**Background**

A university robotics laboratory studies prospecting on the Moon and on asteroids. It needs a working prototype for its indoor test bed: a six-limbed robot with wheels on three limbs and claws on the other three. The robot rolls over smooth ground, walks over broken ground, and holds on to rock while a sampler works beneath it.

**Goals**

- Roll at 0.15 m/s and climb a 10° slope with full payload.
- Walk where wheels are of no use.
- Carry a 0.3 kg sampler under the body and 0.1 kg in each claw.
- Leave 100 mm of free height under the middle of the body for the sampler.
- Pick up lumps of porous rock 45 to 60 mm across, and keep hold of them with the claw drives unpowered.
- Standing on its claws on coarse rock, resist a sideways pull of 20 N.

**Constraints**

- It must pass through an 850 mm doorway in any posture.
- Mass: at most 4 kg with battery, without payload.
- It works in Earth gravity, at room temperature, among dry sand and crushed rock.
- It runs on the laboratory's 11.1 V, 2,200 mAh packs, 105 × 34 × 24 mm, with XT90 plugs. These are changed for every charge.
- An operator must be able to cut power to all drives, at the robot or by radio. Releasing the stop must not restart anything.
- Three robots a year. Materials and bought parts should cost no more than about 2,500 euros each.
- The maker is a university workshop with welding, lathes, printers for several plastics, mills, a router and sheet-metal tools. Outside firms supply castings, mouldings, circuit boards, springs, laser cutting, heat treatment and coatings.

**Design reasoning**

**Three limbs carry everything**

I size for the brief's limit: 4 kg of robot and 0.6 kg of payload, so 45 N. When the robot walks or rolls, three limbs carry all of it.

Wheels and claws therefore alternate round a hexagonal body, which makes two tripods. With wheels on three neighbouring limbs, the outer two swung back 70° would touch down only 13 mm behind the body's centre (120 cos 60° − 114 cos 50°), and the robot would sit on the edge of tipping.

Each limb has a swing, a lift and a knee axis. A wheel rolls in its limb's own plane, so for driving the two rear limbs swing back 60° until all wheels are parallel. The front wheel then stands 234 mm ahead of the centre, and the rear pair 174 mm behind it and 104 mm to each side. Swinging a loaded limb would drag its tyre sideways, so the wheels are lined up in the air while the claws carry the body.

**What the joints must hold**

With thigh level and shank upright, the ground contact lies 69 mm outside the lift axis: 66 mm of thigh and 3 mm of offset. The front wheel carries 45 × 174/408 = 19 N, which asks 1.3 N·m of its lift servo. Climbing 10°, its load falls to about 16 N, but its 2.6 N share of the push acts 143 mm below the axis: 16 × 0.069 + 2.6 × 0.143 = 1.48 N·m. A 90 mm thigh would already need 19 × 0.093 = 1.8 N·m on the flat.

Six limbs need 18 joint drives, and wheels and claws need six more. Twenty-four drives inside 2,500 euros rule out brushless motors with strain-wave gears. I take 12 V serial bus servos of 45 × 25 × 32 mm, rated at 0.98 N·m. The six lift joints get a stronger servo in the same case, rated at 1.57 N·m. On the slope a knee needs about 0.42 N·m. Holding the front wheel on a cross slope asks about 0.4 N·m of its swing servo. Both suit the ordinary servo.

Every limb joint is held on two sides, by a driven and an idler disc. Both thigh servos slide into one box, tail to tail: two tails of 32.5 mm and a 1 mm wall make the 66 mm. A knee servo in the shank would put its weight further out. The shank is a fork outside the thigh, with its web on the outer side, so the knee folds to -125° but goes only 8° past straight. Wheel and claw limbs share it, on four M3 screws at 38 × 22 mm.

**A servo inside a wheel**

A drive beside the wheel would catch on rocks, so it goes inside. The servo case reaches 33.7 mm from its shaft. With a bore of 34.5 mm radius, a 2 mm rim and a stretched-on rubber tyre, the wheel comes to 80 mm. At the servo's 270°/s it rolls at 188 mm/s. For torque, one wheel alone would do on the slope: 7.8 N × 0.04 m = 0.31 N·m.

Braking downhill puts 22 N on the front tyre. The same force sideways at the tread would tilt a servo's single output disc with 0.9 N·m. Two thin bearings, 25 × 32 × 4 mm, on a spigot screwed to the servo's face take that instead. An Oldham cross passes only torque, so the spigot need not be exactly true to the shaft.

**A claw that grips without current**

Rubber pads or suction cups find little hold on sandy, rough rock, so the pads carry steel spines. A drive for each finger would add six servos of 52 g. Three fingers fixed to one plate would stop when the first one touched. So one servo turns a screw, the screw moves a plate, and each finger has its own spring. As the plate backs away, the springs close the fingers, and each stops at its own contact.

The springs give 7 N shut and 39 N open. The three-start screw has a lead of 24 mm, so the 12 mm stroke takes half a turn, inside the one turn that the servo's encoder reads. At rated torque it pushes with 146 N against 3 × 39 = 117 N. The pads drag inward with an estimated 9 to 13 N each, less friction.

Each pad has six spines on springs of their own, with 5 mm of travel. All 54 together give 64 N fully pressed, so 45 N pushes them about 3 mm in and leaves travel for bumps. The needles hook 30° inward to get under ledges.

**Made three at a time**

At three robots a year no mould pays. Hip blocks, thighs, shanks, levers and pads are powder-printed PA12, which gives pockets, nut slots and cable saddles without extra work. Printed bores that carry pins are reamed.

The flat plates are routed from 2 mm phenolic laminate. Carbon laminate would be stiffer, but it costs more and would screen the radio between the plates. A hip cheek sees about 36 MPa with its servo stalled, and some 50 MPa at the edge of a screw hole; such laminate breaks near 100 MPa. Spigots are turned from aluminium and hubs from acetal, because bearing seats must be round. The wheel bracket is laser-cut 2 mm aluminium with one bend.

**Power and leads**

If all servos stall, they draw (6 × 4.2 + 18 × 2.7) × 11.1/12 = 68 A. The power board splits this into two banks, each with a 30 A fuse and a 35 A relay, and gives each limb a 10 A fuse. The relays hold themselves in through the stop button and a transistor of the radio controller. Once dropped, they need the start button.

One 18 AWG trunk runs along each limb. It is spliced at every joint servo, so no servo plug carries the whole limb's current. Each moving loop hangs free and is tied at both ends.

**Assembly and service**

Swing servos, spacers, boards and the two rear range sensors go on the bottom plate, then the top plate closes the body. Limbs are built aside, lowered onto their swing servos and screwed to both discs. Fuses and the battery plug are reached through the top plate's opening. The pack lies in a drawer held by two screws in brass inserts, since it comes out for every charge.

**Check against the brief**

- Speed: met, 0.19 m/s at the servo's listed speed, and about 0.17 m/s if that falls with the pack's 11.1 V.
- 10° slope with payload: not shown yet, with 1.48 of 1.57 N·m at the front lift joint if the wheels share the push. That rating is for 12 V; if it falls with the pack's 11.1 V to 1.45 N·m, the robot may weigh only 3.9 kg. The torque that a lift servo keeps up on a pack has to be measured, and a stronger servo fitted if it falls short. The centre lies 58 mm inside the nearest tipping line; with the mass about 160 mm up, the robot tips near 20°.
- Walking: two tripods give it; the gait is to be tested.
- Payload: the joints bear it in the level stance, with 1.3 N·m at the front lift joint against 1.45 N·m even at 11.1 V. The bottom plate has no holes of its own for the sampler yet; they must be added once its outline is agreed. In a deep crouch I estimate 1.5 N·m at a lift joint, so loaded work is done level.
- Free height: met, about 123 mm below the screw heads.
- Rock lumps: size met, 38 to 68 mm. Once the pads have caught, the springs press them on without current; how well they hold a lump is to be tested.
- 20 N sideways on rock: open. Shared equally, the pull asks 20/3 × 0.143 = 0.95 N·m of a knee in line with it, against 0.98 N·m rated, or perhaps 0.91 N·m at 11.1 V. Unless the knee servo proves able to hold that, it must be a stronger one. The spines' hold is to be tested.
- Doorway: met; even with two opposite limbs stretched straight out it measures less than 760 mm.
- Mass: likely, but unproven. The budget is 3.2 kg; summing the pieces points nearer 3.6 kg, and leads, board components and seals add to that. To be weighed, and lightened if it passes 4 kg.
- Battery: met; the tray, 35.2 × 107.4 mm inside, takes the pack and the board its plug.
- Stop: met by the relay circuit; the button, a radio command or a lost link cuts both banks, and only the start button restores them.
- Dry sand and crushed rock: missed until the servo seals are worked out, and covers for the claws' greased screws and guide rods, which stand open to grit.
- Volume: met; no piece needs a mould.
- Cost: not costed, so open until the servos, prints and boards are priced. Hobby-class servos, one shank for all limbs and mould-free processes serve it.

The servos have no brakes, so a stopped robot sinks onto its rubber feet, or onto the sampler if one is fitted, and a hand there could be caught. Before anyone reaches beneath, the robot is therefore set, with its stop pressed, on a separate open stand that the workshop welds and delivers with it. A steel ring, 140 mm inside and 190 mm outside, carries all six feet within a 5 mm rim, on three legs spread between the limbs. With the ring 220 mm up, the screw heads under the body lie at 228 mm, so even a 123 mm sampler leaves 105 mm beneath it for a hand. The limbs reach 211 mm down from axes at 248 mm and hang clear of the floor. A hand put under the robot without the stand can still be caught. That hazard stays open: before release the lift and knee joints need brakes, or the body a prop that it always carries.

Two more needs are still missed, and must be met before release. The sampler has to bear a stopped robot: up to 45 N, and a knock of about 1 J if the body drops 23 mm onto a sampler 100 mm tall. This has to be agreed with the laboratory, as does its outline: corners included, the sampler must fit a circle of 120 mm, so that it passes through the stand's ring even when the feet stand 10 mm off centre. The servos need seals against sand. Their discs have only 0.5 mm of room in the plates and thighs, so a seal that fits there, or wider openings, must be worked out. Its drag must be measured, since the front lift joint has at most 0.09 N·m to spare. The model has no stand, seals, screw covers or such a sampler yet.

Other weak spots stay open too. Neighbouring limbs can collide, so software must keep them apart; its limits have to be worked out and tried first. If a pad jams in a crack while its claw is shut, rated opening torque would put about 80 MPa into the printed lever, and PA12 breaks near 48 MPa. The controller must therefore open a shut claw with at most 0.4 N·m, a limit that the model's claw drive doesn't have yet. The springs take 0.14 N·m of that, and the other 0.26 N·m puts about 25 MPa into the lever. The limit rises with the springs to the rated 0.98 N·m at the open end, where they ask 0.79 N·m. The finger springs are ordered shot-peened, so that they last. Servo makers place their case holes differently, so one servo of each kind is measured before anything is cut.

design.py (build123d, millimetres) builds the pieces and their assembly, and ends with product, the parts list, where each made piece names the folder of its shop programs. Its other words: bodies: what moves as one, the first standing still; joins: how the copies of a body hold; joints: a tree, each at 0 in the pose drawn; flexible: thin and springy; stops: copies that meet at the end of a range; loops: pins that close a linkage; couples: gears, screws, belts and cables; rolls: how it runs on the floor; springs: their two ends; cables: drawn only; order: each copy with the way it comes from, and how far; show: about six seconds of the product at work; along: threaded on before the wire is fixed; yearly: how many are made in a year; spec: the ratings, loads, sizes and flows of such a product; drives: what moves each axis; tools: tool points with their payload; balances: it walks, flies, swims or balances. Part 1 of 3:

FILE: design.py
"""Six-limbed space mining robot: three wheel limbs and three spined claws round a hexagonal body."""
import math
from functools import cache

from build123d import *


# ---- Axes. Limb 1 points along +x, the others follow anticlockwise; odd limbs carry claws.
HIP_R, HIP_LENGTH, THIGH_LENGTH, SHANK_LENGTH, AXLE_DROP = 120, 45, 66, 51, 52
END_OFFSET = 3  # the wheel's or claw's centre line lies this far outside the knee
LIMBS, CLAW_LIMBS, WHEEL_LIMBS = (1, 2, 3, 4, 5, 6), (1, 3, 5), (2, 4, 6)
SWING_RANGE = {1: (-60, 60), 2: (-70, 70), 3: (-60, 60), 4: (-70, 70), 5: (-60, 45), 6: (-45, 70)}  # 45 towards the drawer
LIFT_RANGE, KNEE_RANGE = (-95, 95), (-125, 8)  # the shank's web lets the knee fold one way only
# Each range is the limb's own. Neighbouring limbs, or a folded limb and the body, can meet inside them; the controller keeps them apart.
# While it crouches, the controller keeps the front limb's swing within 20 degrees, so that all three wheels stay loaded.
POSE = {1: (-4, 75, -61), 2: (53, 15, -116), 3: (1, 77, -67), 4: (-51, 46, -100), 5: (-1, 78, -59), 6: (14, 11, -80)}
LEAN_X, LEAN_Y, FRONT_LIMB = 4.5, -11, 6
# In the crouch the front wheel is steered aside, so the robot runs a curve; it takes slopes level, with its wheels in line.
# It drives and anchors with its body level. Lift and knee: a shank upright on the ground, and upright above it.
UPRIGHT, HOVER = (0, -90), (25, -115)
# A swing moves its tyre sideways, so the wheels are lined up in the air while the claws carry the body, and trimmed only as they roll.
IN_LINE = {2: 60, 4: -60, 6: 0}  # swings at which the three wheels are parallel
CLAW_CLOCK = {1: 0, 3: 0, 5: 180}  # a claw fits its shank either way round

# ---- Bus servo: shaft along z, tail towards -x
SERVO_NOSE, SERVO_TAIL, SERVO_W, SERVO_H, SERVO_CORNER = 12.5, 32.5, 25, 32, 4
DISC_D, DISC_FACE, DISC_T, DISC_PCD, DISC_HOLE, SHAFT_D = 20, 19, 4.7, 14, 21, 6
CASE_HOLES, CASE_HOLE_DEPTH = [(x, y) for x in (-17, -29) for y in (-10, 10)], 5.5
DISC_PILOT = (4.9, 1.3)  # the boss on each disc of a joint servo
SOCKET_X, SOCKET_Z, SOCKET_DEPTH = -28, 5.3, 6  # two sockets in each broad side
PLUG_W, PLUG_T, PLUG_KEY, PLUG_TIGHT = 9.9, 3.9, (2, 0.6), 0.04  # Molex 5264 housing, three poles at 2.5 mm
TWIN_BOOT, TWIN_TIP, TRUNK_H = (5, 21, 8.5), 3.8, 6.45  # a twin plug's boot stands 6 out of the thigh
END_BOOT, SNOUT, SNOUT_ROOT = (4.4, 10.5, 4), (4, 7), (-3, 1.8)  # a single plug's boot and its slanted outlet
# Rated and stall torque at 12 V. The lift joints take the stronger servo in the same case. With all payloads they hold 1.0 N m
# when driving level, and 1.5 N m in the crouch, where a knee holds 0.8.
SERVO_TORQUE, SERVO_SPEED = {"Joint servo": (0.98, 2.9), "Lift servo": (1.57, 4.9), "End servo": (0.98, 2.9)}, 270

# ---- Holes and fits
CLEAR_M2, CLEAR_M25, CLEAR_M3, SUNK_HEAD = 2.2, 2.7, 3.2, 4.5
MEDIUM_M2 = 2.4  # ISO 273 medium, for the printed hole patterns of hub cap and claw base
PILOT_22, PILOT_29, CLEAR_22 = 1.7, 2.3, 2.5  # thread-forming screws 2.2 and 2.9
LEAD_IN, PLAY = 0.4, 0.2
CASE_GRIP = 2  # under the head of an M2 x 6, which leaves two diameters of thread in a servo's nylon case
POST_D, POST_THREAD = 5, 7.5  # spacers and claw posts: round standoffs, tapped M2.5 at both ends
M2_CORE, M2_THREAD, M2_DRILLED = 1.6, 6.5, 8  # tapped holes in guide rods and hubs
CAP_HEAD = (5.5, 3)  # ISO 4762 M3: on an end servo's disc these heads are the driving dogs

# ---- Body. Sides are named by the direction that they face.
PLATE_T, APOTHEM, LOBE_R, OPENING_R = 2, 108, 15, 65
DECK = SERVO_H / 2  # the plates' inner faces
ROW_OUTER, ROW_INNER, ROW_PITCH = 101, 76, 22.5
SIDES, PANEL_SIDE, STOP_SIDE = (30, 90, 150, 210, 270, 330), 150, 210
LEAD_SIDE = {1: -1, 2: -1, 3: -1, 4: 1, 5: -1, 6: 1}  # the side of each swing servo that takes its plugs
FED_FROM_ABOVE, OVER_SHANK = (2, 4), (1, 3)  # limbs whose trunk arches over the hip, and whose end lead arches over the shank
FOOT, FOOT_R = (12, 10, 10), 80  # root, tip and height of the rubber feet, which keep the sunk body off its leads
FRONT_W, FRONT_T, FRONT_RIM, PULL_SLOT, PULL_Z = 101, 6, 1.5, (30, 6), -2
BATTERY, BATTERY_Y = (34, 105, 24), -51.5
TRAY_WALL, TRAY_FLOOR, TRAY_H, TRAY_PLAY, STRAP_W, STRAP_T = 2, 2.6, 18, 0.6, 16, 1
DRAWER_SCREWS, DRAWER_BOSS, DRAWER_HOLE = [(-32, -103.5), (32, -103.5)], (9, 8), 3.6
INSERT_D, INSERT_L, INSERT_HOLE_L = 4, 4, 6  # brass M3 inserts, since the drawer is opened for every charge
PANEL_W, PANEL_T, ROCKER_AT, START_AT = 2 * ROW_PITCH - POST_D - 2 * PLAY, 2, 10, -9.5
ROCKER_BODY, ROCKER_HOLE = (12.7, 19), (13, 19.2)  # a KCD1 rocker switch and its standard panel cut-out
BUTTON_D, BUTTON_DEPTH, STOP_OUT, STOP_HEAD = 12, 18, 88, 24  # the stop stands on the top plate, clear of all limbs
RANGER, RANGER_HOLES, RANGER_OUT, RANGER_LEAD_Z = (28, 12, 12), 11, 94, 8.5
RANGER_LOOK = {30: 60, 210: 180}  # side and bearing of the two sensors that watch the rear quarters
IMU, IMU_AT, IMU_HOLES = (28, 18, 12), (-12, 88), 8  # on the switch panel's side
BOARD_T, BOARD_LIFT, BOARD_CORNER, BOARD_HOLE, BOARD_HOLE_INSET = 1.6, 4, 3, 4.2, 5
STANDOFF_D, STANDOFF_SHANK = 5.56, (4.28, 1.5)
POWER_BOARD, POWER_AT, POWER_PROP = (110, 60), (0, 38), (0, -8)  # a fifth standoff takes the battery plug's push
CONTROL_BOARD, CONTROL_AT = (52, 52), (-47.5, -21)
# Sockets, from each board's centre
LIMB_SOCKETS = {k: (side * (12 + 13 * i), -25) for side, bank in ((-1, (5, 4, 3)), (1, (6, 1, 2))) for i, k in enumerate(bank)}
POWER_SOCKETS = {"battery": (0, 5), "control": (-37, 24.5), "stop": (-24, 24.5), "start": (-15, 24.5), "switch": (-6, 24.5)}
CONTROL_SOCKETS = {"power": (-8.5, 21.5), "imu": (7, 21.5), 30: (21.5, 10), "spare": (21.5, -4), 210: (-21.5, -10)}
XT90, XT90_PLUG_H, XT90_ENTRY, XT90_PITCH, XT90_HOLE = (20.8, 10.3, 14), 16, 9, 10.9, 5  # the plug stands 12 above the fuses, in the opening

# ---- Hip: a cross-shaped block, two arms to the swing servo, two cheeks to the lift servo
BLOCK_X, BLOCK_T, BLOCK_BAR, BLOCK_RELIEF = 21.5, 10, 26, 2
BLOCK_SCREWS, BLOCK_PILOT, PEG_D = 8, 9, 3
ARM_R, CHEEK_END, CHEEK_CORNER, DISC_CENTRE_HOLE = 15, 13, 8, 5

# ---- Thigh: a box that both servos slide into, tail to tail
THIGH_W, THIGH_H, THIGH_END, THIGH_EDGE, THIGH_PLAY = 37, 30, 10, 1.5, 0.15
THIGH_VENT, THIGH_VENT_X, PLUG_WINDOW, OUTLET_WINDOW = 5, 5, (5.8, 21.6), 15
THIGH_SIDE_HOLE, THIGH_SIDE_X = 3, 20

# ---- Shank: a fork round the knee, with a web outside
SHANK_W, SHANK_BACK, SHANK_H, SHANK_CORNER = 46, 26, 36, 4
WEB_T, WEB_BACK, WEB_WINDOW, WEB_WINDOW_X = 2.6, 13, (13, 30), 39.5
END_WALL, END_WINDOW, END_HOLES = 4, (26, 24), (19, 11)
NUT_SLOT, NUT_X, NUT_POST, NUT_FLOOR = (2.8, 5.8), 44, (13, 8), 3.2  # the floor stops a nut on its screw's axis
SCREW_RECESS, KNEE_WALL, KNEE_HOLE, FORK_PLAY = (22, 8), 2.5, 4, 0.1
PILOT_WAY = (5.1, 1.4)  # a groove in each cheek leads a disc's boss home
SHANK_SLOTS = [(4, 14.5, 18, 0), (2.5, -10.5, 15, 0), (-21.5, 4, 21, 90)]  # x, z, length, angle
SHANK_SLOT_W, SIDE_WINDOW, SIDE_WINDOW_AT = 2.6, (12, 20), (25, 2)
EYE_OUT, EYE_LUG = 9, 8  # the front sensor stands on two lugs of the front shank's end wall, and looks through the web's window

# ---- Wheel: z along the axle, the closed face towards +z
TYRE_R, CROWN_R, TYRE_FACE, TYRE_BACK, TYRE_SHOULDER, TYRE_BEAD_R = 40, 48, 20, -18, 14, 31
TREAD_COUNT, TREAD_W, TREAD_DEPTH, TYRE_STRETCH = 30, 1.6, 1, 1.3
RIM_R, RIM_T, RIM_BACK, RIM_SLOPE_Z, HUB_FACE, RIM_LEAD_IN = 36.5, 2, -13, 12, 18.5, 1.3
HUB_FLOOR, HUB_LIP_R, HUB_POCKET, HUB_POCKET_Z = 7.5, 15, (22.5, 30.5), 16
CAP_R, CAP_T, CAP_SCREW_R, CAP_DIMPLE = 23, 2.5, 19.5, (9, 1.5)
BEARING_D, BEARING_OD, BEARING_W, BEARING_Z, RING_T = 25, 32, 4, 9, 1.2  # two 6705
SPIGOT_PLAY, HUB_TIGHT, SPIGOT_END, RUN_GAP = 0.02, 0.08, 19, 0.4  # the rings that turn are pressed, those that stand slide on
SNAP_GROOVE, SNAP_RING = (24, 1.3), (27, 1.2)  # snap ring SW 25
CROSS_T, CROSS_SLOT, CROSS_FLOAT, DOG_D = 4, 6, 0.2, 5.5  # Oldham coupling: knurled screw heads and full dogs still slide
SPIGOT_D, SPIGOT_T, SPIGOT_BORE, SPIGOT_SHOULDER = 67, CASE_GRIP, 21.5, 27
BRACKET_T, BRACKET_BEND, BRACKET_X, BRACKET_END_R, BRACKET_WINDOW = 2, 2, 27, 14, (22, 18)
WHEEL_SERVO_Z = SERVO_H / 2 - BRACKET_X
SEAT_END, CROSS_Z = BEARING_Z + 2 * BEARING_W, WHEEL_SERVO_Z + DISC_FACE

# ---- Claw: z along its axis from the shank's end; a finger lies along +x
FINGERS, FINGER_NAMES, CLAW_DISC_D, CLAW_POST_R, CLAW_POST_L = (0, 120, 240), "abc", 88, 39, 55
BASE_Z, BASE_T, BASE_R, BASE_LOBE, BASE_NOTCH_R, CASE_RECESS_D = 57.5, 2.5, 39, 6, 29, 4.4
BASE_RIM_Z, BASE_RIM_T, POST_BOSS = 52, 2.5, 9
CLAW_SERVO_Z = BASE_Z - SERVO_H / 2
ROD_R, ROD_D, ROD_L, ROD_BOSS, SPRING_CUP, CUP_LEAD_IN = 20, 4, 56.5, (9.2, 1.5), (7.6, 1.5), 0.3  # the rods also tie the base to the disc against the springs
THRUST_BEARING, THRUST_FLANGE = (8, 19, 6), (22, 1.5)  # F698
# Square thread with three starts, greased: the whole stroke is 180 degrees, inside the one turn that the servo's encoder reads
SCREW_D, SCREW_ROOT, SCREW_LEAD, SCREW_STARTS, SCREW_PLAY, SCREW_FRICTION = 28, 22, 24, 3, 0.3, 0.2
SCREW_COLLAR, SCREW_SHOULDER, SCREW_END, GROOVE_Z, DOG_POCKET, DOG_LEAD_IN = (33, 1.5), 10.4, 22, 2, 6, 0.5
BLUNT_START, BLUNT_ARC = 1.2, 30  # each thread is cut back until it begins that thick, and has no feather edge
MOVER_Z, MOVER_T, MOVER_HUB_R, MOVER_ARM = 16, 6, 17, 9
# Places of the moving plate. A claw lands open; a raised one is carried as drawn, held by the gearing's friction.
# The levers turn from 7 degrees outward to 24 inward, where the pads close on a stone of 38 mm; one of 0.1 kg measures 41.
SHUT, CAUGHT, CARRIED, OPEN = -10.5, -1.5, -1, 1.5
SLIDER_D, SLIDER_L, SLIDER_BORE, SLIDER_PIN, SLIDER_LUG_R, STOP_LEG_R = 7.6, 14, 4.1, (27, 44), 3.2, 25
LEVER_R, TAIL_Z, PIVOT_Z, LEVER_SIDES, LEVER_WEB, LEVER_WEB_Z = 37, 21, 53, (33, 43.5), 2, (27, 46)
FORK_W, FORK_GAP, TONGUE_W, LUG_R, LINK_R = 12, 6, 5.6, 4, 3
PIN_HOLE, PIN_D, PIN_HEAD, PIN_GROOVE, PIN_TIP = 3, 2.95, (5.5, 1.2), (2.3, 0.65), 1.2  # all pin holes are reamed
HEAD_Z, HEAD_R, HEAD_GUSSET = 63, 56, 4  # the lever's solid head, on which the pad lies
EAR, EAR_T, EAR_SCREW_PITCH, EAR_SCREW_Z = (16, 7.5), 3.6, 8, 67  # two ears of the pad straddle that head
PAD_R, PAD, PAD_CORNER, PAD_Z, COVER_T = 48, (32, 42, 13), 3, 71, 3
PAD_POCKET_W, PAD_POCKETS, PAD_POCKET_DEPTH = 5, (38, 11), 11
SPINE_PITCH, COVER_SCREW_PITCH, COVER_RECESS = 12, (24, 16.5), (4.6, 1.6)
SPINE_OUT, SPINE_TRAVEL = 7, 5
NEEDLE_D, RAKE, HOOK_R, HOOK_L = 1.5, 30, 3, 2  # each needle is bent towards the claw's axis, and so gets under a ledge
POINT_BACK, POINT_SIDES, POINT_LAND = 35, 20, 0.15  # three bevels and the tip; one point alone bears its pad's whole drag
NEEDLE_TAIL, NEEDLE_FLAT, GLUE_GAP = -1, (0.5, 2.5), 0.1  # the flat on the tail sets the hook's direction, and its shoulder the height
HOLDER_D, HOLDER_OUT, HOLDER_IN, SPINE_PLAY = 4, 6, 6.5, 0.3  # a plunger that stays in the cover over its whole travel
HOLDER_KEY = (1.6, 3.2)  # width and reach; it is on one side only, so that the hook can only face inward
SPRING_POCKET, SPRING_SEAT = (2.4, 5), 0.5  # in the holder, and in the floor of its bore
WIPER, WIPER_HOLE, WIPER_RECESS = (19, 33, 1), 3.9, 0.9  # felt under the cover keeps grit out of the bores
# Springs: wire, outside diameter, active coils, free length
FINGER_SPRING = (1, 7.4, 14.5, 34.5)  # shot-peened; 7 N shut to 39 N open, which drags a pad inward with 9 to 13 N, less friction
SPINE_SPRING = (0.2, 2.1, 12, 11.5)  # 0.2 to 1.2 N, 64 N in all: the loaded robot pushes its spines little more than halfway in
COVER_Z = PAD_Z + PAD[2]
SLIDER_Z, ROD_END, POST_END = MOVER_Z + MOVER_T, PLATE_T + ROD_L, PLATE_T + CLAW_POST_L
SLEEVE_END, CUP_FLOOR, SPINE_BORE_L = SLIDER_Z + SLIDER_L, BASE_Z - ROD_BOSS[1] + SPRING_CUP[1], HOLDER_IN + SPINE_TRAVEL
FINGER_SPRING_L, SPINE_SPRING_L = CUP_FLOOR - SLEEVE_END - CARRIED, SPRING_POCKET[1] + SPINE_TRAVEL + SPRING_SEAT
LINK_L = math.dist(SLIDER_PIN, (LEVER_R, TAIL_Z))
SCREW_PITCH, SCREW_MEAN_R = SCREW_LEAD / SCREW_STARTS, (SCREW_D + SCREW_ROOT) / 4
GROOVE_W, NUT_BORE_R, NUT_ROOT_R = SCREW_PITCH / 2 + SCREW_PLAY, SCREW_ROOT / 2 + SCREW_PLAY, SCREW_D / 2 + SCREW_PLAY
NUT_GROOVE_Z = GROOVE_Z + SCREW_PITCH / 2 - MOVER_Z - CARRIED
# N at the moving plate for each N m of the servo: 146 N rated against the open springs' 117 N, 431 N at stall against a stop
SCREW_GAIN = 1000 / SCREW_MEAN_R / math.tan(math.atan(SCREW_LEAD / (math.tau * SCREW_MEAN_R)) + math.atan(SCREW_FRICTION))

# Leads: a trunk is three twisted thin-wall 18 AWG cores, an end lead three of 22 AWG; the battery's are 12 AWG
TRUNK_D, LEAD_D, SIGNAL_D, BATTERY_LEAD_D, CORE_D, CORE_PITCH = 3.1, 2.5, 2, 4.5, 1.45, 2.5
MR30_PITCH, BLACK_CORE, RED_CORE, WHITE_CORE = 3.5, "black rubber", "#a01818 rubber", "#d8d8d8 rubber"
TRUNK_BEND, LEAD_BEND, BATTERY_BEND, BATTERY_SPLAY = 10, 8, 14, 4  # the battery leads' arch lets their plug rise out of its socket
# A lead that moves hangs in a free loop, clear of all edges, and is tied down at both ends of it, so that no plug is flexed or pulled.
TIE_W, TIE_T, TIE_HEAD, TIE_EYE = 2.5, 1, (4.5, 3.5, 3.6), (2.9, 1.5)
SADDLE_L, SADDLE_Y, SADDLE_EDGE, TIED_H = 5.8, 14, 1, 5.5  # a tie passes under a saddle, and over a lead whose top is that high
SADDLE_X, SADDLE_RISE, SADDLE_SKEW, SHANK_SADDLE_X = 26.5, 3.5, 55, 36  # the raised, skewed saddle keeps an end lead out of the shank's sweep
# Points and directions along the loops, which are long enough for each joint's whole range: the trunks' from the swing axis, the end leads' from the knee
CLAW_HIP_LOOP = [((-17, -53, -15), (0.4, -0.3, -1)), ((13, -43, -44), (1, 0.5, 0)), ((57, -36, -13), (0.5, -0.1, 1))]
HIP_LOOPS = {1: CLAW_HIP_LOOP, 3: CLAW_HIP_LOOP, 5: CLAW_HIP_LOOP,
             2: [((-23, -54, 15), (0.1, -0.5, 1)), ((6, 10, 55), (0.1, 1, 0.1)), ((6, 64, 42), (0.6, 0.7, -1))],
             4: [((-24, 64, 36), (0.1, 0.1, 1)), ((-18, 13, 100), (0.8, -1, 0.1)), ((50, 4, 30), (0.4, -1, -0.1))],
             6: [((-21, 53, -14), (0.3, 0.5, -1)), ((20, 10, -60), (0.6, -1, 0)), ((73, -21, -31), (0.6, 0.6, 1))]}
OVER_KNEE = [((-22, -28, 29), (1, 0.1, 0.7)), ((26, -28, 24), (1, 0, -1))]
BESIDE_KNEE = [((8, 48, -32), (-0.8, 0.3, 1)), ((23, 31, 17), (1, -0.4, 0))]
KNEE_LOOPS = {1: OVER_KNEE, 3: OVER_KNEE, 2: BESIDE_KNEE, 4: BESIDE_KNEE, 6: BESIDE_KNEE, 5: [((16, 47, -80), (1, 0.1, -0.3)), ((41, 32, -28), (-0.2, -0.3, 1))]}
TAGGED_LIMB, LEAD_TAG = 4, (0.3, 12, 6)  # a white tape flag on that limb's arch: thickness, width and height
THIGH_LOOP = 8  # half the width of the trunk's loop under a thigh, which the folded shank takes into its fork

UP, DOWN = (Align.CENTER, Align.CENTER, Align.MIN), (Align.CENTER, Align.CENTER, Align.MAX)


def turned(point, angle):
    """A point of the plane, turned about the origin."""
    return tuple(Vector(*point).rotate(Axis.Z, angle))[:2]


def on_side(side, along, out):
    """A point of the body's plan, given along one side and outward from the centre."""
    return turned((along, out), side - 90)


def at_hip(k, x, y):
    """A point of the body's plan, given from limb k's swing axis."""
    return turned((HIP_R + x, y), 60 * (k - 1))


def grid(xs, ys):
    return [(x, y) for x in xs for y in ys]


def board_holes(size):
    x, y = (s / 2 - BOARD_HOLE_INSET for s in size)
    return grid((-x, x), (-y, y))


def shifted(points, by):
    return [(x + by[0], y + by[1]) for x, y in points]


DISC_HOLES = [turned((DISC_PCD / 2, 0), a) for a in (0, 180, 90, 270)]
SHANK_HOLES = grid((-END_HOLES[0], END_HOLES[0]), (-END_HOLES[1], END_HOLES[1]))
SPACER_HOLES = [on_side(s, t, ROW_OUTER) for s in SIDES for t in (-ROW_PITCH, ROW_PITCH)]
BOTTOM_CASE_HOLES = [at_hip(k, *p) for k in LIMBS for p in CASE_HOLES]
TOP_CASE_HOLES = [at_hip(k, *p) for k in LIMBS for p in CASE_HOLES[2:]]
RANGER_SCREWS = [p for s, look in RANGER_LOOK.items() for p in shifted([on_side(look, t, 0) for t in (-RANGER_HOLES, RANGER_HOLES)], on_side(s, 0, RANGER_OUT))]
EYE_SCREWS = grid((-RANGER_HOLES, RANGER_HOLES), [EYE_OUT])
IMU_SCREWS = [on_side(PANEL_SIDE, IMU_AT[0] + t, IMU_AT[1]) for t in (-IMU_HOLES, IMU_HOLES)]
PANEL_SCREW, STOP_AT = on_side(PANEL_SIDE, 0, ROW_OUTER), on_side(STOP_SIDE, 0, STOP_OUT)
POWER_HOLES, CONTROL_HOLES = board_holes(POWER_BOARD) + [POWER_PROP], board_holes(CONTROL_BOARD)
BOARD_SCREWS = shifted(POWER_HOLES, POWER_AT) + shifted(CONTROL_HOLES, CONTROL_AT)
CAP_SCREWS = [turned((CAP_SCREW_R, 0), a) for a in (0, 90, 180, 270)]
ARM_SCREWS = [(BLOCK_X, -BLOCK_SCREWS), (BLOCK_X, BLOCK_SCREWS)]
POST_HOLES = [turned((CLAW_POST_R, 0), a + 60) for a in FINGERS]
ROD_HOLES = [turned((ROD_R, 0), a) for a in FINGERS]
EAR_SCREWS = grid((PAD_R - EAR_SCREW_PITCH / 2, PAD_R + EAR_SCREW_PITCH / 2), [EAR_SCREW_Z])
SPINE_HOLES = grid((-SPINE_PITCH / 2, SPINE_PITCH / 2), (-SPINE_PITCH, 0, SPINE_PITCH))
COVER_HOLES = grid((-COVER_SCREW_PITCH[0] / 2, COVER_SCREW_PITCH[0] / 2), (-COVER_SCREW_PITCH[1], 0, COVER_SCREW_PITCH[1]))


def cut_circles(points, d):
    """Circles for holes, as a sketch of their own that the caller subtracts or adds."""
    with BuildSketch() as holes:
        with Locations(*points):
            Circle(d / 2)
    return holes.sketch


def revolved(profile):
    """A turned shape from its (radius, z) outline."""
    with BuildPart() as part:
        with BuildSketch(Plane.XZ):
            Polygon(*profile, align=None)
        revolve(axis=Axis.Z)
    return part.part


# ================================================================ Body
def body_outline():
    """The hexagon of both plates, with a lobe and a hole for each swing servo's disc."""
    with BuildSketch() as plan:
        RegularPolygon(APOTHEM, 6, major_radius=False)
        with PolarLocations(HIP_R, 6):
            Circle(LOBE_R)
        fillet(plan.vertices().filter_by(lambda v: Vector(v).length < HIP_R), 3)
        with PolarLocations(HIP_R, 6):
            Circle(DISC_HOLE / 2, mode=Mode.SUBTRACT)
    return plan.sketch


@cache
def make_top_plate():
    rows = [on_side(s, t, ROW_INNER) for s in SIDES for t in (-ROW_PITCH, 0, ROW_PITCH)] + [on_side(s, 0, ROW_OUTER) for s in SIDES]
    with BuildPart() as part:
        with BuildSketch():
            add(body_outline())
            with BuildSketch(mode=Mode.SUBTRACT) as opening:
                RegularPolygon(OPENING_R, 6)
                fillet(opening.vertices(), 3)
            add(cut_circles(SPACER_HOLES + rows, CLEAR_M25), mode=Mode.SUBTRACT)
            add(cut_circles(TOP_CASE_HOLES + IMU_SCREWS, CLEAR_M2), mode=Mode.SUBTRACT)
            add(cut_circles([STOP_AT], BUTTON_D + PLAY), mode=Mode.SUBTRACT)
        extrude(amount=PLATE_T)
    return part.part


@cache
def make_bottom_plate():
    """Carries everything in the body. Its holes are"""
    with BuildPart() as part:
        with BuildSketch():
            add(body_outline())
            add(cut_circles(SPACER_HOLES + [PANEL_SCREW], CLEAR_M25), mode=Mode.SUBTRACT)
            add(cut_circles(BOARD_SCREWS, CLEAR_M3), mode=Mode.SUBTRACT)
            add(cut_circles(DRAWER_SCREWS, DRAWER_HOLE), mode=Mode.SUBTRACT)
            add(cut_circles(BOTTOM_CASE_HOLES + RANGER_SCREWS, CLEAR_M2), mode=Mode.SUBTRACT)
        extrude(amount=PLATE_T)
    return part.part


@cache
def make_drawer():
    """The white front with its finger slot, and the battery's tray behind it; drawn where it lies in the body."""
    tray_w, tray_end = BATTERY[0] + 2 * (TRAY_PLAY + TRAY_WALL), BATTERY_Y + BATTERY[1] / 2 + 2 * TRAY_PLAY + TRAY_WALL
    face = Plane.XZ.offset(APOTHEM)
    with BuildPart() as part:
        with BuildSketch(Plane.XY.offset(-DECK)):  # tray
            with Locations((0, (tray_end - APOTHEM) / 2)):
                Rectangle(tray_w, tray_end + APOTHEM)
        extrude(amount=TRAY_H)
        chamfer(part.edges().filter_by(Axis.Z).group_by(Axis.Y)[-1], 1)
        with Locations((0, BATTERY_Y, TRAY_FLOOR - DECK)):
            Box(BATTERY[0] + 2 * TRAY_PLAY, BATTERY[1] + 4 * TRAY_PLAY, TRAY_H, align=UP, mode=Mode.SUBTRACT)
        with BuildSketch(Plane.XZ.offset(-BATTERY_Y)):  # the strap goes round the battery and a bridge in the floor, inside the walls
            Rectangle(BATTERY[0] + 2 * (STRAP_T + PLAY), SERVO_H)
            with Locations((0, TRAY_FLOOR - DECK)):
                Rectangle(BATTERY[0], TRAY_FLOOR - STRAP_T - PLAY, align=(Align.CENTER, Align.MAX), mode=Mode.SUBTRACT)
        extrude(amount=STRAP_W / 2 + PLAY, both=True, mode=Mode.SUBTRACT)
        with BuildSketch(Plane.XY.offset(-DECK)):  # screw bosses
            with Locations(*DRAWER_SCREWS):
                Rectangle(DRAWER_BOSS[0], 2 * (APOTHEM + DRAWER_SCREWS[0][1]))
            for way in (1, -1):  # cradles that stop on the two spacers, with the inserts over their screw holes
                with Locations((way * (tray_w + 2 * DRAWER_SCREWS[1][0]) / 4, -ROW_OUTER)):
                    Rectangle(DRAWER_SCREWS[1][0] - tray_w / 2, APOTHEM - ROW_OUTER, align=(Align.CENTER, Align.MAX))
                with Locations((way * ROW_PITCH, PLAY / 2 - ROW_OUTER)):
                    Circle((POST_D + PLAY) / 2, mode=Mode.SUBTRACT)
        extrude(amount=DRAWER_BOSS[1])
        with Locations(*[(x, y, -DECK) for x, y in DRAWER_SCREWS]):
            Cylinder(INSERT_D / 2, INSERT_HOLE_L, align=UP, mode=Mode.SUBTRACT)
        with BuildSketch(Plane.XY):  # the front's ends follow the swing servos beside it
            back = FRONT_W / 2 - FRONT_T * math.tan(math.radians(30))
            Polygon((-FRONT_W / 2, -APOTHEM - FRONT_T), (FRONT_W / 2, -APOTHEM - FRONT_T), (back, -APOTHEM), (-back, -APOTHEM), align=None)
        extrude(amount=DECK - PLAY / 2, both=True)
        fillet(part.edges().filter_by(Axis.Z).group_by(Axis.Y)[0], 0.6)
        with BuildSketch(face.offset(FRONT_T)):  # a sunk field inside the rim
            RectangleRounded(FRONT_W - 4 * FRONT_RIM, SERVO_H - 2 * FRONT_RIM, 1)
        extrude(amount=-0.5, mode=Mode.SUBTRACT)
        with BuildSketch(face):
            with Locations((0, PULL_Z)):
                RectangleRounded(*PULL_SLOT, 1)
        extrude(amount=FRONT_T, both=True, mode=Mode.SUBTRACT)
    return part.part


@cache
def make_switch_panel():
    """Faces +y, with its outside on y = 0, between the plates"""
    screw_y = ROW_OUTER - APOTHEM
    with BuildPart() as part:
        Box(PANEL_W, PANEL_T, SERVO_H, align=(Align.CENTER, Align.MAX, Align.CENTER))
        for way in (1, -1):  # a ledge against each plate, which fits between the spacers
            with Locations((0, 0, way * (DECK - 2.5))):
                Box(PANEL_W, 3.5 - screw_y, 5, align=(Align.CENTER, Align.MAX, Align.CENTER))
        with Locations((0, screw_y, 0)):
            Hole(PILOT_22 / 2)
        with BuildSketch(Plane.XZ):
            with Locations((ROCKER_AT, 0)):
                Rectangle(*ROCKER_HOLE)
            with Locations((START_AT, 0)):
                Circle((BUTTON_D + PLAY) / 2)
        extrude(amount=PANEL_T, mode=Mode.SUBTRACT)
    return part.part


def bare_board(size, holes):
    with BuildPart() as part:
        with BuildSketch():
            RectangleRounded(*size, BOARD_CORNER)
            add(cut_circles(holes, BOARD_HOLE), mode=Mode.SUBTRACT)
        extrude(amount=BOARD_T)
    return part.part


@cache
def make_power_board():
    """Two bank fuses and stop relays, and a fuse and socket for each limb; fuses and sockets are reached through the top plate's opening"""
    with BuildPart() as part:
        add(bare_board(POWER_BOARD, POWER_HOLES))
        with Locations(POWER_SOCKETS["battery"]), GridLocations(XT90_PITCH, 0, 2, 1):
            Hole(XT90_HOLE / 2)
    return part.part


@cache
def make_controller_board():
    """Radio controller, regulators and servo bus buffer"""
    return bare_board(CONTROL_BOARD, CONTROL_HOLES)


# ================================================================ Limbs
@cache
def make_hip_block():
    """About the swing axis. Each of its four ends takes a plate on a peg and two screws."""
    with BuildPart() as part:
        with BuildSketch(Plane.YZ.offset(BLOCK_X)):
            Rectangle(BLOCK_BAR, 2 * DISC_FACE)
            Rectangle(2 * DISC_FACE, BLOCK_BAR)
            RectangleRounded(12, 12, 3, mode=Mode.SUBTRACT)
        extrude(amount=BLOCK_T / 2, both=True)
        for way in (1, -1):  # corners that pass the body plates' edges at full swing
            with BuildSketch(Plane.XY.offset(way * BLOCK_BAR / 2)):
                with Locations(*grid([BLOCK_X - BLOCK_T / 2], (-BLOCK_BAR / 2, BLOCK_BAR / 2))):
                    RegularPolygon(BLOCK_RELIEF, 4)
            extrude(amount=way * DISC_FACE, mode=Mode.SUBTRACT)
        for way in ((0, 0, 1), (0, 0, -1), (0, 1, 0), (0, -1, 0)):
            end = Plane(Vector(BLOCK_X, 0, 0) + Vector(way) * DISC_FACE, x_dir=(1, 0, 0), z_dir=way)
            with Locations(end):
                Cylinder((PEG_D - PLAY) / 2, PLATE_T - PLAY, align=UP)
                with Locations((0, -BLOCK_SCREWS), (0, BLOCK_SCREWS)):
                    Cylinder(PILOT_29 / 2, BLOCK_PILOT, align=DOWN, mode=Mode.SUBTRACT)
            chamfer(part.edges().sort_by(Axis((0, 0, 0), way))[-1], 0.3)
    return part.part


@cache
def make_hip_arm():
    """About the swing axis: joins a disc of the swing servo to the block."""
    end = BLOCK_X + BLOCK_T / 2
    lean = math.degrees(math.acos(ARM_R / math.hypot(end, BLOCK_BAR / 2)) + math.atan2(BLOCK_BAR / 2, end))
    with BuildPart() as part:
        with BuildSketch() as plan:
            Circle(ARM_R)
            Polygon(turned((ARM_R, 0), -lean), (end, -BLOCK_BAR / 2), (end, BLOCK_BAR / 2), turned((ARM_R, 0), lean), align=None)
            fillet(plan.vertices().group_by(Axis.X)[-1], 2)
            add(cut_circles(DISC_HOLES + ARM_SCREWS, CLEAR_M3), mode=Mode.SUBTRACT)
            add(cut_circles([(BLOCK_X, 0)], PEG_D), mode=Mode.SUBTRACT)
            Circle(DISC_CENTRE_HOLE / 2, mode=Mode.SUBTRACT)
        extrude(amount=PLATE_T)
    return part.part


@cache
def make_hip_cheek():
    """About the lift axis: joins a disc of the lift servo to the block."""
    block = BLOCK_X - HIP_LENGTH
    with BuildPart() as part:
        with BuildSketch() as plan:
            with Locations((CHEEK_END, 0)):
                Rectangle(CHEEK_END - block + BLOCK_T / 2, BLOCK_BAR, align=(Align.MAX, Align.CENTER))
            fillet(plan.vertices().group_by(Axis.X)[-1], CHEEK_CORNER)
            fillet(plan.vertices().group_by(Axis.X)[0], 2)
            add(cut_circles(DISC_HOLES[:2] + [(block, y) for _, y in ARM_SCREWS], CLEAR_M3), mode=Mode.SUBTRACT)
            add(cut_circles([(block, 0)], PEG_D), mode=Mode.SUBTRACT)
            Circle(DISC_CENTRE_HOLE / 2, mode=Mode.SUBTRACT)
        extrude(amount=PLATE_T)
    return part.part


THIGH_SCREWS = [(x, z) for x in (-CASE_HOLES[2][0], THIGH_LENGTH + CASE_HOLES[2][0]) for z in (CASE_HOLES[2][1], CASE_HOLES[3][1])]
# Saddles, with x along the lead: for the trunk, for an end lead from the lift servo's twin plug or from a plug of its own, and on each cheek of the shank
TRUNK_SADDLE = Plane((-SOCKET_X, -SADDLE_Y, -THIGH_H / 2), x_dir=(0, 1, 0), z_dir=(0, 0, -1)).location
SPLICE_SADDLE = Pos(0, 2 * SADDLE_Y) * TRUNK_SADDLE
PLUG_SADDLE = Pos(SADDLE_X, -SADDLE_Y, THIGH_H / 2 + SADDLE_RISE) * Rot(0, 0, -90 - SADDLE_SKEW)
CHEEK_SADDLES = {side: Plane((SHANK_SADDLE_X, side * SHANK_W / 2, END_OFFSET), x_dir=(0, 0, -1), z_dir=(0, side, 0)).location for side in (1, -1)}


def saddle(lead, rise=0.0):
    """A rounded bridge that a lead of that diameter lies along, with a tunnel across it for the cable tie"""
    with BuildPart() as part:
        with Locations((0, 0, TIED_H - lead)):
            Box(SADDLE_L, TRUNK_D, TIED_H - lead + rise + SADDLE_EDGE, align=DOWN)
        fillet(part.edges().filter_by(Axis.Y).group_by(Axis.Z)[-1], SADDLE_EDGE)
        Box(TIE_W + 2 * PLAY, TRUNK_D, TIE_T + PLAY, align=UP, mode=Mode.SUBTRACT)
    return part.part


@cache
def make_thigh():
    """From the lift axis along x, with the twin plugs' windows below. The limbs that are fed from above take it upside down."""
    middle = THIGH_LENGTH / 2
    with BuildPart() as part:
        with Locations((middle, 0, 0)):
            Box(THIGH_LENGTH + 2 * THIGH_END, THIGH_W, THIGH_H)
        fillet(part.edges().filter_by(Axis.X), THIGH_EDGE)
        for x, way in ((0, 1), (THIGH_LENGTH, -1)):
            with BuildSketch(Plane.YZ.offset(x + way * SERVO_TAIL)):  # the servo's pocket ends on a middle wall
                Rectangle(SERVO_H + 2 * THIGH_PLAY, SERVO_W + 2 * PLAY)
            extrude(amount=-way * (SERVO_TAIL + THIGH_END), mode=Mode.SUBTRACT)
        chamfer([e for f in part.faces().filter_by(Axis.X) if abs(f.center().X - middle) > middle for w in f.inner_wires() for e in w.edges()], LEAD_IN)
        with BuildSketch(Plane.XZ):  # open slots for the discs, and a small hole beside the lift servo
            with Locations((-THIGH_END, 0), (THIGH_LENGTH + THIGH_END, 0)):
                SlotCenterToCenter(2 * THIGH_END, DISC_HOLE)
            add(cut_circles([(THIGH_SIDE_X, 0)], THIGH_SIDE_HOLE))
        extrude(amount=THIGH_W, both=True, mode=Mode.SUBTRACT)
        for way in (1, -1):
            with Locations(*[Plane((x, way * THIGH_W / 2, z), z_dir=(0, way, 0)) for x, z in THIGH_SCREWS]):
                CounterSinkHole(CLEAR_M2 / 2, SUNK_HEAD / 2 + (THIGH_W - SERVO_H) / 2 - CASE_GRIP, depth=3, counter_sink_angle=90)
        with BuildSketch(Plane.XY.offset(-THIGH_H / 2)):
            with Locations((-SOCKET_X, 0), (THIGH_LENGTH + SOCKET_X, 0)):
                Rectangle(*PLUG_WINDOW)
            add(cut_circles(grid((THIGH_VENT_X, THIGH_LENGTH - THIGH_VENT_X), [-SOCKET_Z]), THIGH_VENT))
        extrude(amount=3, mode=Mode.SUBTRACT)
        with BuildSketch(Plane.XY.offset(THIGH_H / 2)):  # for the end lead's plug
            with Locations((THIGH_LENGTH + SOCKET_X, PLUG_WINDOW[1] / 2)):
                Rectangle(PLUG_WINDOW[0], OUTLET_WINDOW, align=(Align.CENTER, Align.MAX))
        extrude(amount=-3, mode=Mode.SUBTRACT)
        for place, lead, rise in ((TRUNK_SADDLE, TRUNK_D, 0), (SPLICE_SADDLE, LEAD_D, 0), (PLUG_SADDLE, LEAD_D, SADDLE_RISE)):
            with Locations(place):
                add(saddle(lead, rise))
    return part.part


@cache
def make_shank():
    """From the knee axis along x; z is the limb's outer side. Wheel and claw limbs share it."""
    top, bottom, cheek = END_OFFSET + SHANK_H / 2, END_OFFSET - SHANK_H / 2, DISC_FACE + FORK_PLAY
    with BuildPart() as part:
        with BuildSketch(Plane.XZ) as side:
            with Locations((SHANK_LENGTH, END_OFFSET)):
                Rectangle(SHANK_LENGTH + SHANK_BACK, SHANK_H, align=(Align.MAX, Align.CENTER))
            fillet(side.vertices().group_by(Axis.X)[0], SHANK_CORNER)
        extrude(amount=SHANK_W / 2, both=True)
        fillet([e for f in part.faces().filter_by(Axis.Y) for e in f.edges() if e.center().X < SHANK_LENGTH - 1], 1)
        with BuildSketch(Plane.XZ):  # the room between the cheeks, under the web
            Polygon((-SHANK_BACK, bottom), (SHANK_LENGTH - END_WALL, bottom), (SHANK_LENGTH - END_WALL, top - WEB_T), (-WEB_BACK, top - WEB_T), (-WEB_BACK, top), (-SHANK_BACK, top), align=None)
        extrude(amount=cheek, both=True, mode=Mode.SUBTRACT)
        with BuildSketch(Plane.YZ.offset(-SHANK_BACK)):  # lead-in for the discs
            Polygon(*[(y, bottom + z) for y, z in ((-cheek - 0.8, 0), (cheek + 0.8, 0), (cheek, 2), (-cheek, 2))], align=None)
        extrude(amount=SHANK_BACK, mode=Mode.SUBTRACT)
        with BuildSketch(Plane.XZ):
            with Locations((0, bottom / 2)):
                SlotCenterToCenter(-bottom, PILOT_WAY[0], rotation=90)
        extrude(amount=cheek + PILOT_WAY[1], both=True, mode=Mode.SUBTRACT)
        for way in (1, -1):  # posts for the end screws
            with Locations((SHANK_LENGTH, way * (SHANK_W - NUT_POST[1] - 1) / 2, END_OFFSET)):
                Box(*NUT_POST, SHANK_H, align=(Align.MAX, Align.CENTER, Align.CENTER))
        with BuildSketch(Plane.XZ):
            Circle(KNEE_HOLE / 2)
            add(cut_circles(DISC_HOLES[:2], CLEAR_M3))
            for x, z, length, angle in SHANK_SLOTS:
                with Locations((x, z)):
                    SlotOverall(length, SHANK_SLOT_W, rotation=angle)
            with Locations(SIDE_WINDOW_AT):
                RectangleRounded(*SIDE_WINDOW, 2.5)
        extrude(amount=SHANK_W / 2, both=True, mode=Mode.SUBTRACT)
        for way in (1, -1):  # a pocket for each nut
            with BuildSketch(Plane.XZ.offset(way * (END_HOLES[0] - NUT_FLOOR))):
                with Locations((NUT_X, END_OFFSET - END_HOLES[1]), (NUT_X, END_OFFSET + END_HOLES[1])):
                    Rectangle(*NUT_SLOT, align=(Align.MAX, Align.CENTER))
            extrude(amount=way * SHANK_W / 2, mode=Mode.SUBTRACT)
        with BuildSketch(*[Plane((0, way * (DISC_FACE + KNEE_WALL), 0), x_dir=(1, 0, 0), z_dir=(0, way, 0)) for way in (1, -1)]):
            SlotOverall(*SCREW_RECESS)
        extrude(amount=SHANK_W / 2 - DISC_FACE, mode=Mode.SUBTRACT)
        with BuildSketch(Plane.XY.offset(top)):
            with Locations((WEB_WINDOW_X, 0)):
                RectangleRounded(*WEB_WINDOW, 1.5)
        extrude(amount=-WEB_T, mode=Mode.SUBTRACT)
        with BuildSketch(SHANK_END):
            RectangleRounded(*END_WINDOW, 3)
            add(cut_circles(EYE_SCREWS, EYE_LUG), mode=Mode.SUBTRACT)
            add(cut_circles(SHANK_HOLES, CLEAR_M3))
        extrude(amount=-NUT_POST[0] + 1.5, mode=Mode.SUBTRACT)
        with Locations(SHANK_END), Locations(*EYE_SCREWS):
            CounterSinkHole(CLEAR_M2 / 2, SUNK_HEAD / 2, depth=END_WALL, counter_sink_angle=90)
        with Locations(*CHEEK_SADDLES.values()):
            add(saddle(LEAD_D))
    return part.part


SHANK_END = Plane((SHANK_LENGTH, 0, END_OFFSET), x_dir=(0, 1, 0), z_dir=(1, 0, 0))


# ================================================================ Wheel
def bracket_leg():
    """The bracket's leg, seen along the axle: x across, y down from the shank's end."""
    root = BRACKET_T + BRACKET_BEND
    lean = math.degrees(math.acos(BRACKET_END_R / math.hypot(SHANK_H / 2, AXLE_DROP - root)) - math.atan2(AXLE_DROP - root, SHANK_H / 2))
    x, y = turned((BRACKET_END_R, 0), lean)
    with BuildSketch() as leg:
        Polygon((SHANK_H / 2, root), (x, AXLE_DROP + y), (-x, AXLE_DROP + y), (-SHANK_H / 2, root), align=None)
        with Locations((0, AXLE_DROP)):
            Circle(BRACKET_END_R)
        add(cut_circles([(y, AXLE_DROP + x) for x, y in CASE_HOLES], CLEAR_M2), mode=Mode.SUBTRACT)
    return leg.sketch


def bracket_flange():
    """The bracket's flange, as it lies on the shank's end."""
    with BuildSketch() as flange:
        with Locations((-SHANK_W / 2 - 1, 0)):
            Rectangle(SHANK_W / 2 + 1 + BRACKET_X - BRACKET_BEND, SHANK_H, align=(Align.MIN, Align.CENTER))
        fillet(flange.vertices().group_by(Axis.X)[0], 2)
        RectangleRounded(*BRACKET_WINDOW, 3, mode=Mode.SUBTRACT)
        add(cut_circles(SHANK_HOLES, 3.4), mode=Mode.SUBTRACT)
    return flange.sketch


@cache
def make_wheel_bracket():
    """An angle of sheet: its flange lies on the shank's end, its leg holds the servo inside the wheel."""
    with BuildPart() as part:
        extrude(bracket_flange(), amount=BRACKET_T)
        with BuildSketch(Plane.XZ):
            with Locations((BRACKET_X - BRACKET_BEND, BRACKET_T + BRACKET_BEND)):
                Circle(BRACKET_BEND + BRACKET_T)
                Circle(BRACKET_BEND, mode=Mode.SUBTRACT)
                Rectangle(10, 10, align=(Align.MIN, Align.MAX), mode=Mode.INTERSECT)
        extrude(amount=SHANK_H / 2, both=True)
        with BuildSketch(Plane.YZ.offset(BRACKET_X)):
            add(bracket_leg())
        extrude(amount=BRACKET_T)
    return part.part


SPIGOT_Z = WHEEL_SERVO_Z + SERVO_H / 2
SPIGOT_SEAT_R, HUB_SEAT_R = (BEARING_D - SPIGOT_PLAY) / 2, (BEARING_OD - HUB_TIGHT) / 2
SPIGOT_OUTSIDE = [(SPIGOT_SEAT_R - LEAD_IN, SPIGOT_END), (SPIGOT_SEAT_R, SPIGOT_END - LEAD_IN), (SPIGOT_SEAT_R, BEARING_Z), (SPIGOT_SHOULDER / 2, BEARING_Z),
                  (SPIGOT_SHOULDER / 2, SPIGOT_Z + SPIGOT_T), (SPIGOT_D / 2, SPIGOT_Z + SPIGOT_T)]


@cache
def make_wheel_spigot():
    """Screwed to the servo's face; carries the wheel's bearings between a shoulder and a snap ring, and shuts out sand"""
    with BuildPart() as part:
        add(revolved([(SPIGOT_BORE / 2, SPIGOT_Z), (SPIGOT_BORE / 2, SPIGOT_END), *SPIGOT_OUTSIDE, (SPIGOT_D / 2, SPIGOT_Z)]))
        with Locations((0, 0, SEAT_END)):
            add(tube(SPIGOT_SHOULDER, *SNAP_GROOVE), mode=Mode.SUBTRACT)
        with Locations(*[(x, y, SPIGOT_Z + SPIGOT_T) for x, y in CASE_HOLES]):
            CounterSinkHole(CLEAR_M2 / 2, SUNK_HEAD / 2, depth=SPIGOT_T, counter_sink_angle=90)
    return part.part


@cache
def make_drive_spacer():
    """The cross of an Oldham coupling: it slides on two screw heads of the servo's disc, and the cap's two dogs slide across it"""
    with BuildPart() as part:
        with BuildSketch():
            Circle(DISC_D / 2)
            with PolarLocations(DISC_PCD - CROSS_FLOAT, 4):
                SlotCenterToCenter(DISC_PCD, CROSS_SLOT, mode=Mode.SUBTRACT)
        extrude(amount=CROSS_T)
    return part.part


HUB_OUTSIDE = [(TYRE_BEAD_R, HUB_FACE), (RIM_R, RIM_SLOPE_Z), (RIM_R, RIM_BACK + RIM_LEAD_IN), (RIM_R - RIM_LEAD_IN, RIM_BACK)]
HUB_INSIDE = [(RIM_R - RIM_T, RIM_BACK), (RIM_R - RIM_T, HUB_FLOOR), (HUB_LIP_R, HUB_FLOOR)]
HUB_SEAT = [(HUB_SEAT_R + LEAD_IN, HUB_FACE), (HUB_SEAT_R, HUB_FACE - LEAD_IN), (HUB_SEAT_R, BEARING_Z), (HUB_LIP_R, BEARING_Z)]


def tapped_m2():
    """The hole for an M2 screw, going down from z = 0."""
    with BuildPart() as part:
        Cylinder(1, M2_THREAD, align=DOWN)
        Cylinder(M2_CORE / 2, M2_DRILLED, align=DOWN)
    return part.part

@cache
def make_hub():
    """A cup over the servo. Its bearings are pressed in from outside, against a lip."""
    with BuildPart() as part:
        add(revolved([*HUB_OUTSIDE, *HUB_INSIDE, *HUB_SEAT[::-1]]))
        with BuildSketch(Plane.XY.offset(HUB_FLOOR)):
            Circle(HUB_POCKET[1])
            Circle(HUB_POCKET[0], mode=Mode.SUBTRACT)
        extrude(amount=HUB_POCKET_Z - HUB_FLOOR, mode=Mode.SUBTRACT)
        with Locations(*[(x, y, HUB_FACE) for x, y in CAP_SCREWS]):
            add(tapped_m2(), mode=Mode.SUBTRACT)
    return part.part


@cache
def make_hub_cap():
    """Closes the hub and drives it."""
    top, pilot, boss = HUB_FACE + CAP_T, (BEARING_OD - 1.5 * PLAY) / 2, CROSS_Z + CROSS_T + RUN_GAP
    with BuildPart() as part:
        add(revolved([(0, top - CAP_DIMPLE[1]), (CAP_DIMPLE[0] / 2 - CAP_DIMPLE[1], top - CAP_DIMPLE[1]), (CAP_DIMPLE[0] / 2, top), (CAP_R, top), (CAP_R, HUB_FACE),
                      (pilot, HUB_FACE), (pilot, SEAT_END + PLAY), (pilot - RING_T, SEAT_END + PLAY), (pilot - RING_T, SPIGOT_END + RUN_GAP),
                      (DISC_D / 2, SPIGOT_END + RUN_GAP), (DISC_D / 2, boss), (0, boss)]))
        chamfer(part.faces().sort_by(Axis.Z)[-1].outer_wire().edges(), 0.8)
        with Locations(*[(x, y, boss) for x, y in DISC_HOLES[2:]]):
            Cylinder(DOG_D / 2, CROSS_T, align=DOWN)
        chamfer(part.edges().group_by(Axis.Z)[0], LEAD_IN)
        with Locations(*[(x, y, top) for x, y in CAP_SCREWS]):
            CounterSinkHole(MEDIUM_M2 / 2, SUNK_HEAD / 2, depth=CAP_T, counter_sink_angle=90)
    return part.part


# ================================================================ Claw
@cache
def make_claw_disc():
    """Takes the lead screw's thrust bearing, and the guide rods on screws that are sunk in its back."""
    with BuildPart() as part:
        with BuildSketch():
            Circle(CLAW_DISC_D / 2)
            Circle(THRUST_BEARING[1] / 2 + 0.05, mode=Mode.SUBTRACT)
            add(cut_circles(SHANK_HOLES, CLEAR_M3), mode=Mode.SUBTRACT)
            add(cut_circles(POST_HOLES, CLEAR_M25), mode=Mode.SUBTRACT)
        extrude(amount=PLATE_T)
        with Locations(*[Plane((x, y, 0), z_dir=(0, 0, -1)) for x, y in ROD_HOLES]):
            CounterSinkHole(CLEAR_M2 / 2, SUNK_HEAD / 2, counter_sink_angle=90)
    return part.part


def base_rim_outline(inset):
    """A circle with a flat behind each lever."""
    with BuildSketch() as outline:
        Circle(BASE_R - inset)
        with PolarLocations(BASE_NOTCH_R - inset, len(FINGERS)):
            Rectangle(BASE_R, 2 * BASE_R, align=(Align.MIN, Align.CENTER), mode=Mode.SUBTRACT)
    return outline.sketch


def flat_seat(d, depth, lead_in):
    """A blind hole with a flat floor and a chamfered mouth, going down from z = 0."""
    return revolved([(0, 0), (0, -depth), (d / 2, -depth), (d / 2, -lead_in), (d / 2 + lead_in, 0)])


@cache
def make_claw_base():
    """The claw's front plate. Behind it: a rim that ties the posts' sockets to the levers' lugs, a socket and a spring cup at each guide rod, and a stop for each slider."""
    front, stop = BASE_Z + BASE_T, SLIDER_PIN[1] + SLIDER_LUG_R + OPEN
    with BuildPart() as part:
        with BuildSketch(Plane.XY.offset(BASE_Z)):
            Circle(BASE_R)
            with Locations(*POST_HOLES):
                Circle(BASE_LOBE)
            with PolarLocations(BASE_NOTCH_R, len(FINGERS)):
                Rectangle(BASE_R, FORK_W + 1, align=(Align.MIN, Align.CENTER), mode=Mode.SUBTRACT)
            add(cut_circles(CASE_HOLES, MEDIUM_M2), mode=Mode.SUBTRACT)
        extrude(amount=BASE_T)
        with Locations(*[(x, y, BASE_Z + CASE_GRIP) for x, y in CASE_HOLES]):
            Cylinder(CASE_RECESS_D / 2, BASE_T, align=UP, mode=Mode.SUBTRACT)
        with BuildSketch(Plane.XY.offset(BASE_RIM_Z)):
            add(base_rim_outline(0))
            add(base_rim_outline(BASE_RIM_T), mode=Mode.SUBTRACT)
            add(cut_circles(POST_HOLES, POST_BOSS))
        extrude(amount=BASE_Z - BASE_RIM_Z)
        for angle in FINGERS:
            with BuildSketch(Plane.XZ.rotated((0, 0, angle))):
                with Locations((LEVER_R, PIVOT_Z)):
                    Circle(LUG_R)
                Polygon((STOP_LEG_R, PIVOT_Z - LUG_R), (LEVER_R, PIVOT_Z - LUG_R), (LEVER_R + LUG_R, PIVOT_Z), (LEVER_R + LUG_R, front), (STOP_LEG_R, front), align=None)
                add(cut_circles([(LEVER_R, PIVOT_Z)], PIN_HOLE), mode=Mode.SUBTRACT)
            extrude(amount=TONGUE_W / 2, both=True)
        with BuildSketch(Plane.XY.offset(stop)):
            with PolarLocations(STOP_LEG_R, len(FINGERS)):
                Rectangle(BASE_NOTCH_R - STOP_LEG_R, FORK_W, align=(Align.MIN, Align.CENTER))
        extrude(amount=BASE_Z - stop)
        with Locations(*[(x, y, BASE_Z) for x, y in ROD_HOLES]):
            Cylinder(ROD_BOSS[0] / 2, ROD_BOSS[1], align=DOWN)
        with Locations(*[Plane((x, y, BASE_Z - ROD_BOSS[1]), z_dir=(0, 0, -1)) for x, y in ROD_HOLES]):
            add(flat_seat(*SPRING_CUP, CUP_LEAD_IN), mode=Mode.SUBTRACT)
        for points, d, clear, mouth, end in ((ROD_HOLES, ROD_D, CLEAR_M2, CUP_FLOOR, ROD_END), (POST_HOLES, POST_D, CLEAR_M25, BASE_RIM_Z, POST_END)):
            with Locations(*[Plane((x, y, mouth), z_dir=(0, 0, -1)) for x, y in points]):
                add(flat_seat(d + PLAY, end - mouth, LEAD_IN), mode=Mode.SUBTRACT)
                Hole(clear / 2, front - mouth)
    return part.part


def screw_groove(inner, outer, z):
    """One turn of a groove between two radii, which starts on +x at height z."""
    with BuildPart() as part:
        with BuildLine():
            Helix(SCREW_LEAD, SCREW_LEAD, (inner + outer) / 2, center=(0, 0, z))
        with BuildSketch(Plane.XZ):
            with Locations(((inner + outer) / 2, z)):
                Rectangle(outer - inner, GROOVE_W)
        sweep(is_frenet=True)
    return part.part


THRUST_Z = PLATE_T + THRUST_FLANGE[1] - THRUST_BEARING[2]


@cache
def make_lead_screw():
    """Stands in the thrust bearing, and takes only torque from the servo, by four screw heads in its pockets. Its collar stops the shutting claw"""
    collar_top, blunt_at = MOVER_Z + SHUT, 360 * (SCREW_END - BLUNT_START - GROOVE_Z - GROOVE_W / 2) / SCREW_LEAD
    with BuildPart() as part:
        with Locations((0, 0, collar_top)):
            Cylinder(SCREW_D / 2, SCREW_END - collar_top, align=UP)
        for start in range(SCREW_STARTS):
            add(screw_groove(SCREW_ROOT / 2, SCREW_D / 2 + 1, GROOVE_Z), rotation=(0, 0, 360 * start / SCREW_STARTS), mode=Mode.SUBTRACT)
            with BuildSketch(Plane.XZ.rotated((0, 0, blunt_at + 360 * start / SCREW_STARTS))):
                with Locations(((SCREW_ROOT + PLAY) / 2, SCREW_END)):
                    Rectangle(SCREW_D - SCREW_ROOT, GROOVE_W, align=(Align.MIN, Align.CENTER))
            revolve(axis=Axis.Z, revolution_arc=BLUNT_ARC, mode=Mode.SUBTRACT)
        with Locations((0, 0, collar_top)):
            Cylinder(SCREW_COLLAR[0] / 2, SCREW_COLLAR[1], align=DOWN)
            Cylinder(SCREW_SHOULDER / 2, collar_top - THRUST_Z - THRUST_BEARING[2], align=DOWN)
            Cylinder((THRUST_BEARING[0] - PLAY) / 2, collar_top - THRUST_Z, align=DOWN)
        chamfer(part.edges().sort_by(Axis.Z)[0], LEAD_IN)
        with Locations(*[(x, y, SCREW_END) for x, y in DISC_HOLES]):
            CounterSinkHole(DOG_POCKET / 2, DOG_POCKET / 2 + DOG_LEAD_IN, depth=CAP_HEAD[1], counter_sink_angle=90)
    return part.part


@cache
def make_moving_plate():
    """The lead screw's nut. Its three arms run on the guide rods and press the sliders forward"""
    with BuildPart() as part:
        with BuildSketch() as plan:
            Circle(MOVER_HUB_R)
            with PolarLocations(ROD_R / 2, len(FINGERS)):
                SlotCenterToCenter(ROD_R, MOVER_ARM)
            fillet(plan.vertices().filter_by(lambda v: abs(Vector(v).length - MOVER_HUB_R) < 0.01 and abs(v.Y) > 0.01), 3.5)
            add(cut_circles(ROD_HOLES, ROD_D + PLAY), mode=Mode.SUBTRACT)
            Circle(NUT_BORE_R, mode=Mode.SUBTRACT)
        extrude(amount=MOVER_T)
        groove = screw_groove(NUT_BORE_R - 1, NUT_ROOT_R, NUT_GROOVE_Z)
        for start in range(SCREW_STARTS):
            add(groove, rotation=(0, 0, 360 * start / SCREW_STARTS), mode=Mode.SUBTRACT)
    return part.part


@cache
def make_guide_rod():
    """Screwed to the claw's disc and to its base"""
    with BuildPart() as part:
        Cylinder(ROD_D / 2, ROD_L, align=UP)
        chamfer(part.edges().filter_by(GeomType.CIRCLE), 0.3)
        with Locations(Plane.XY.offset(ROD_L), Plane.YX):
            add(tapped_m2(), mode=Mode.SUBTRACT)
    return part.part
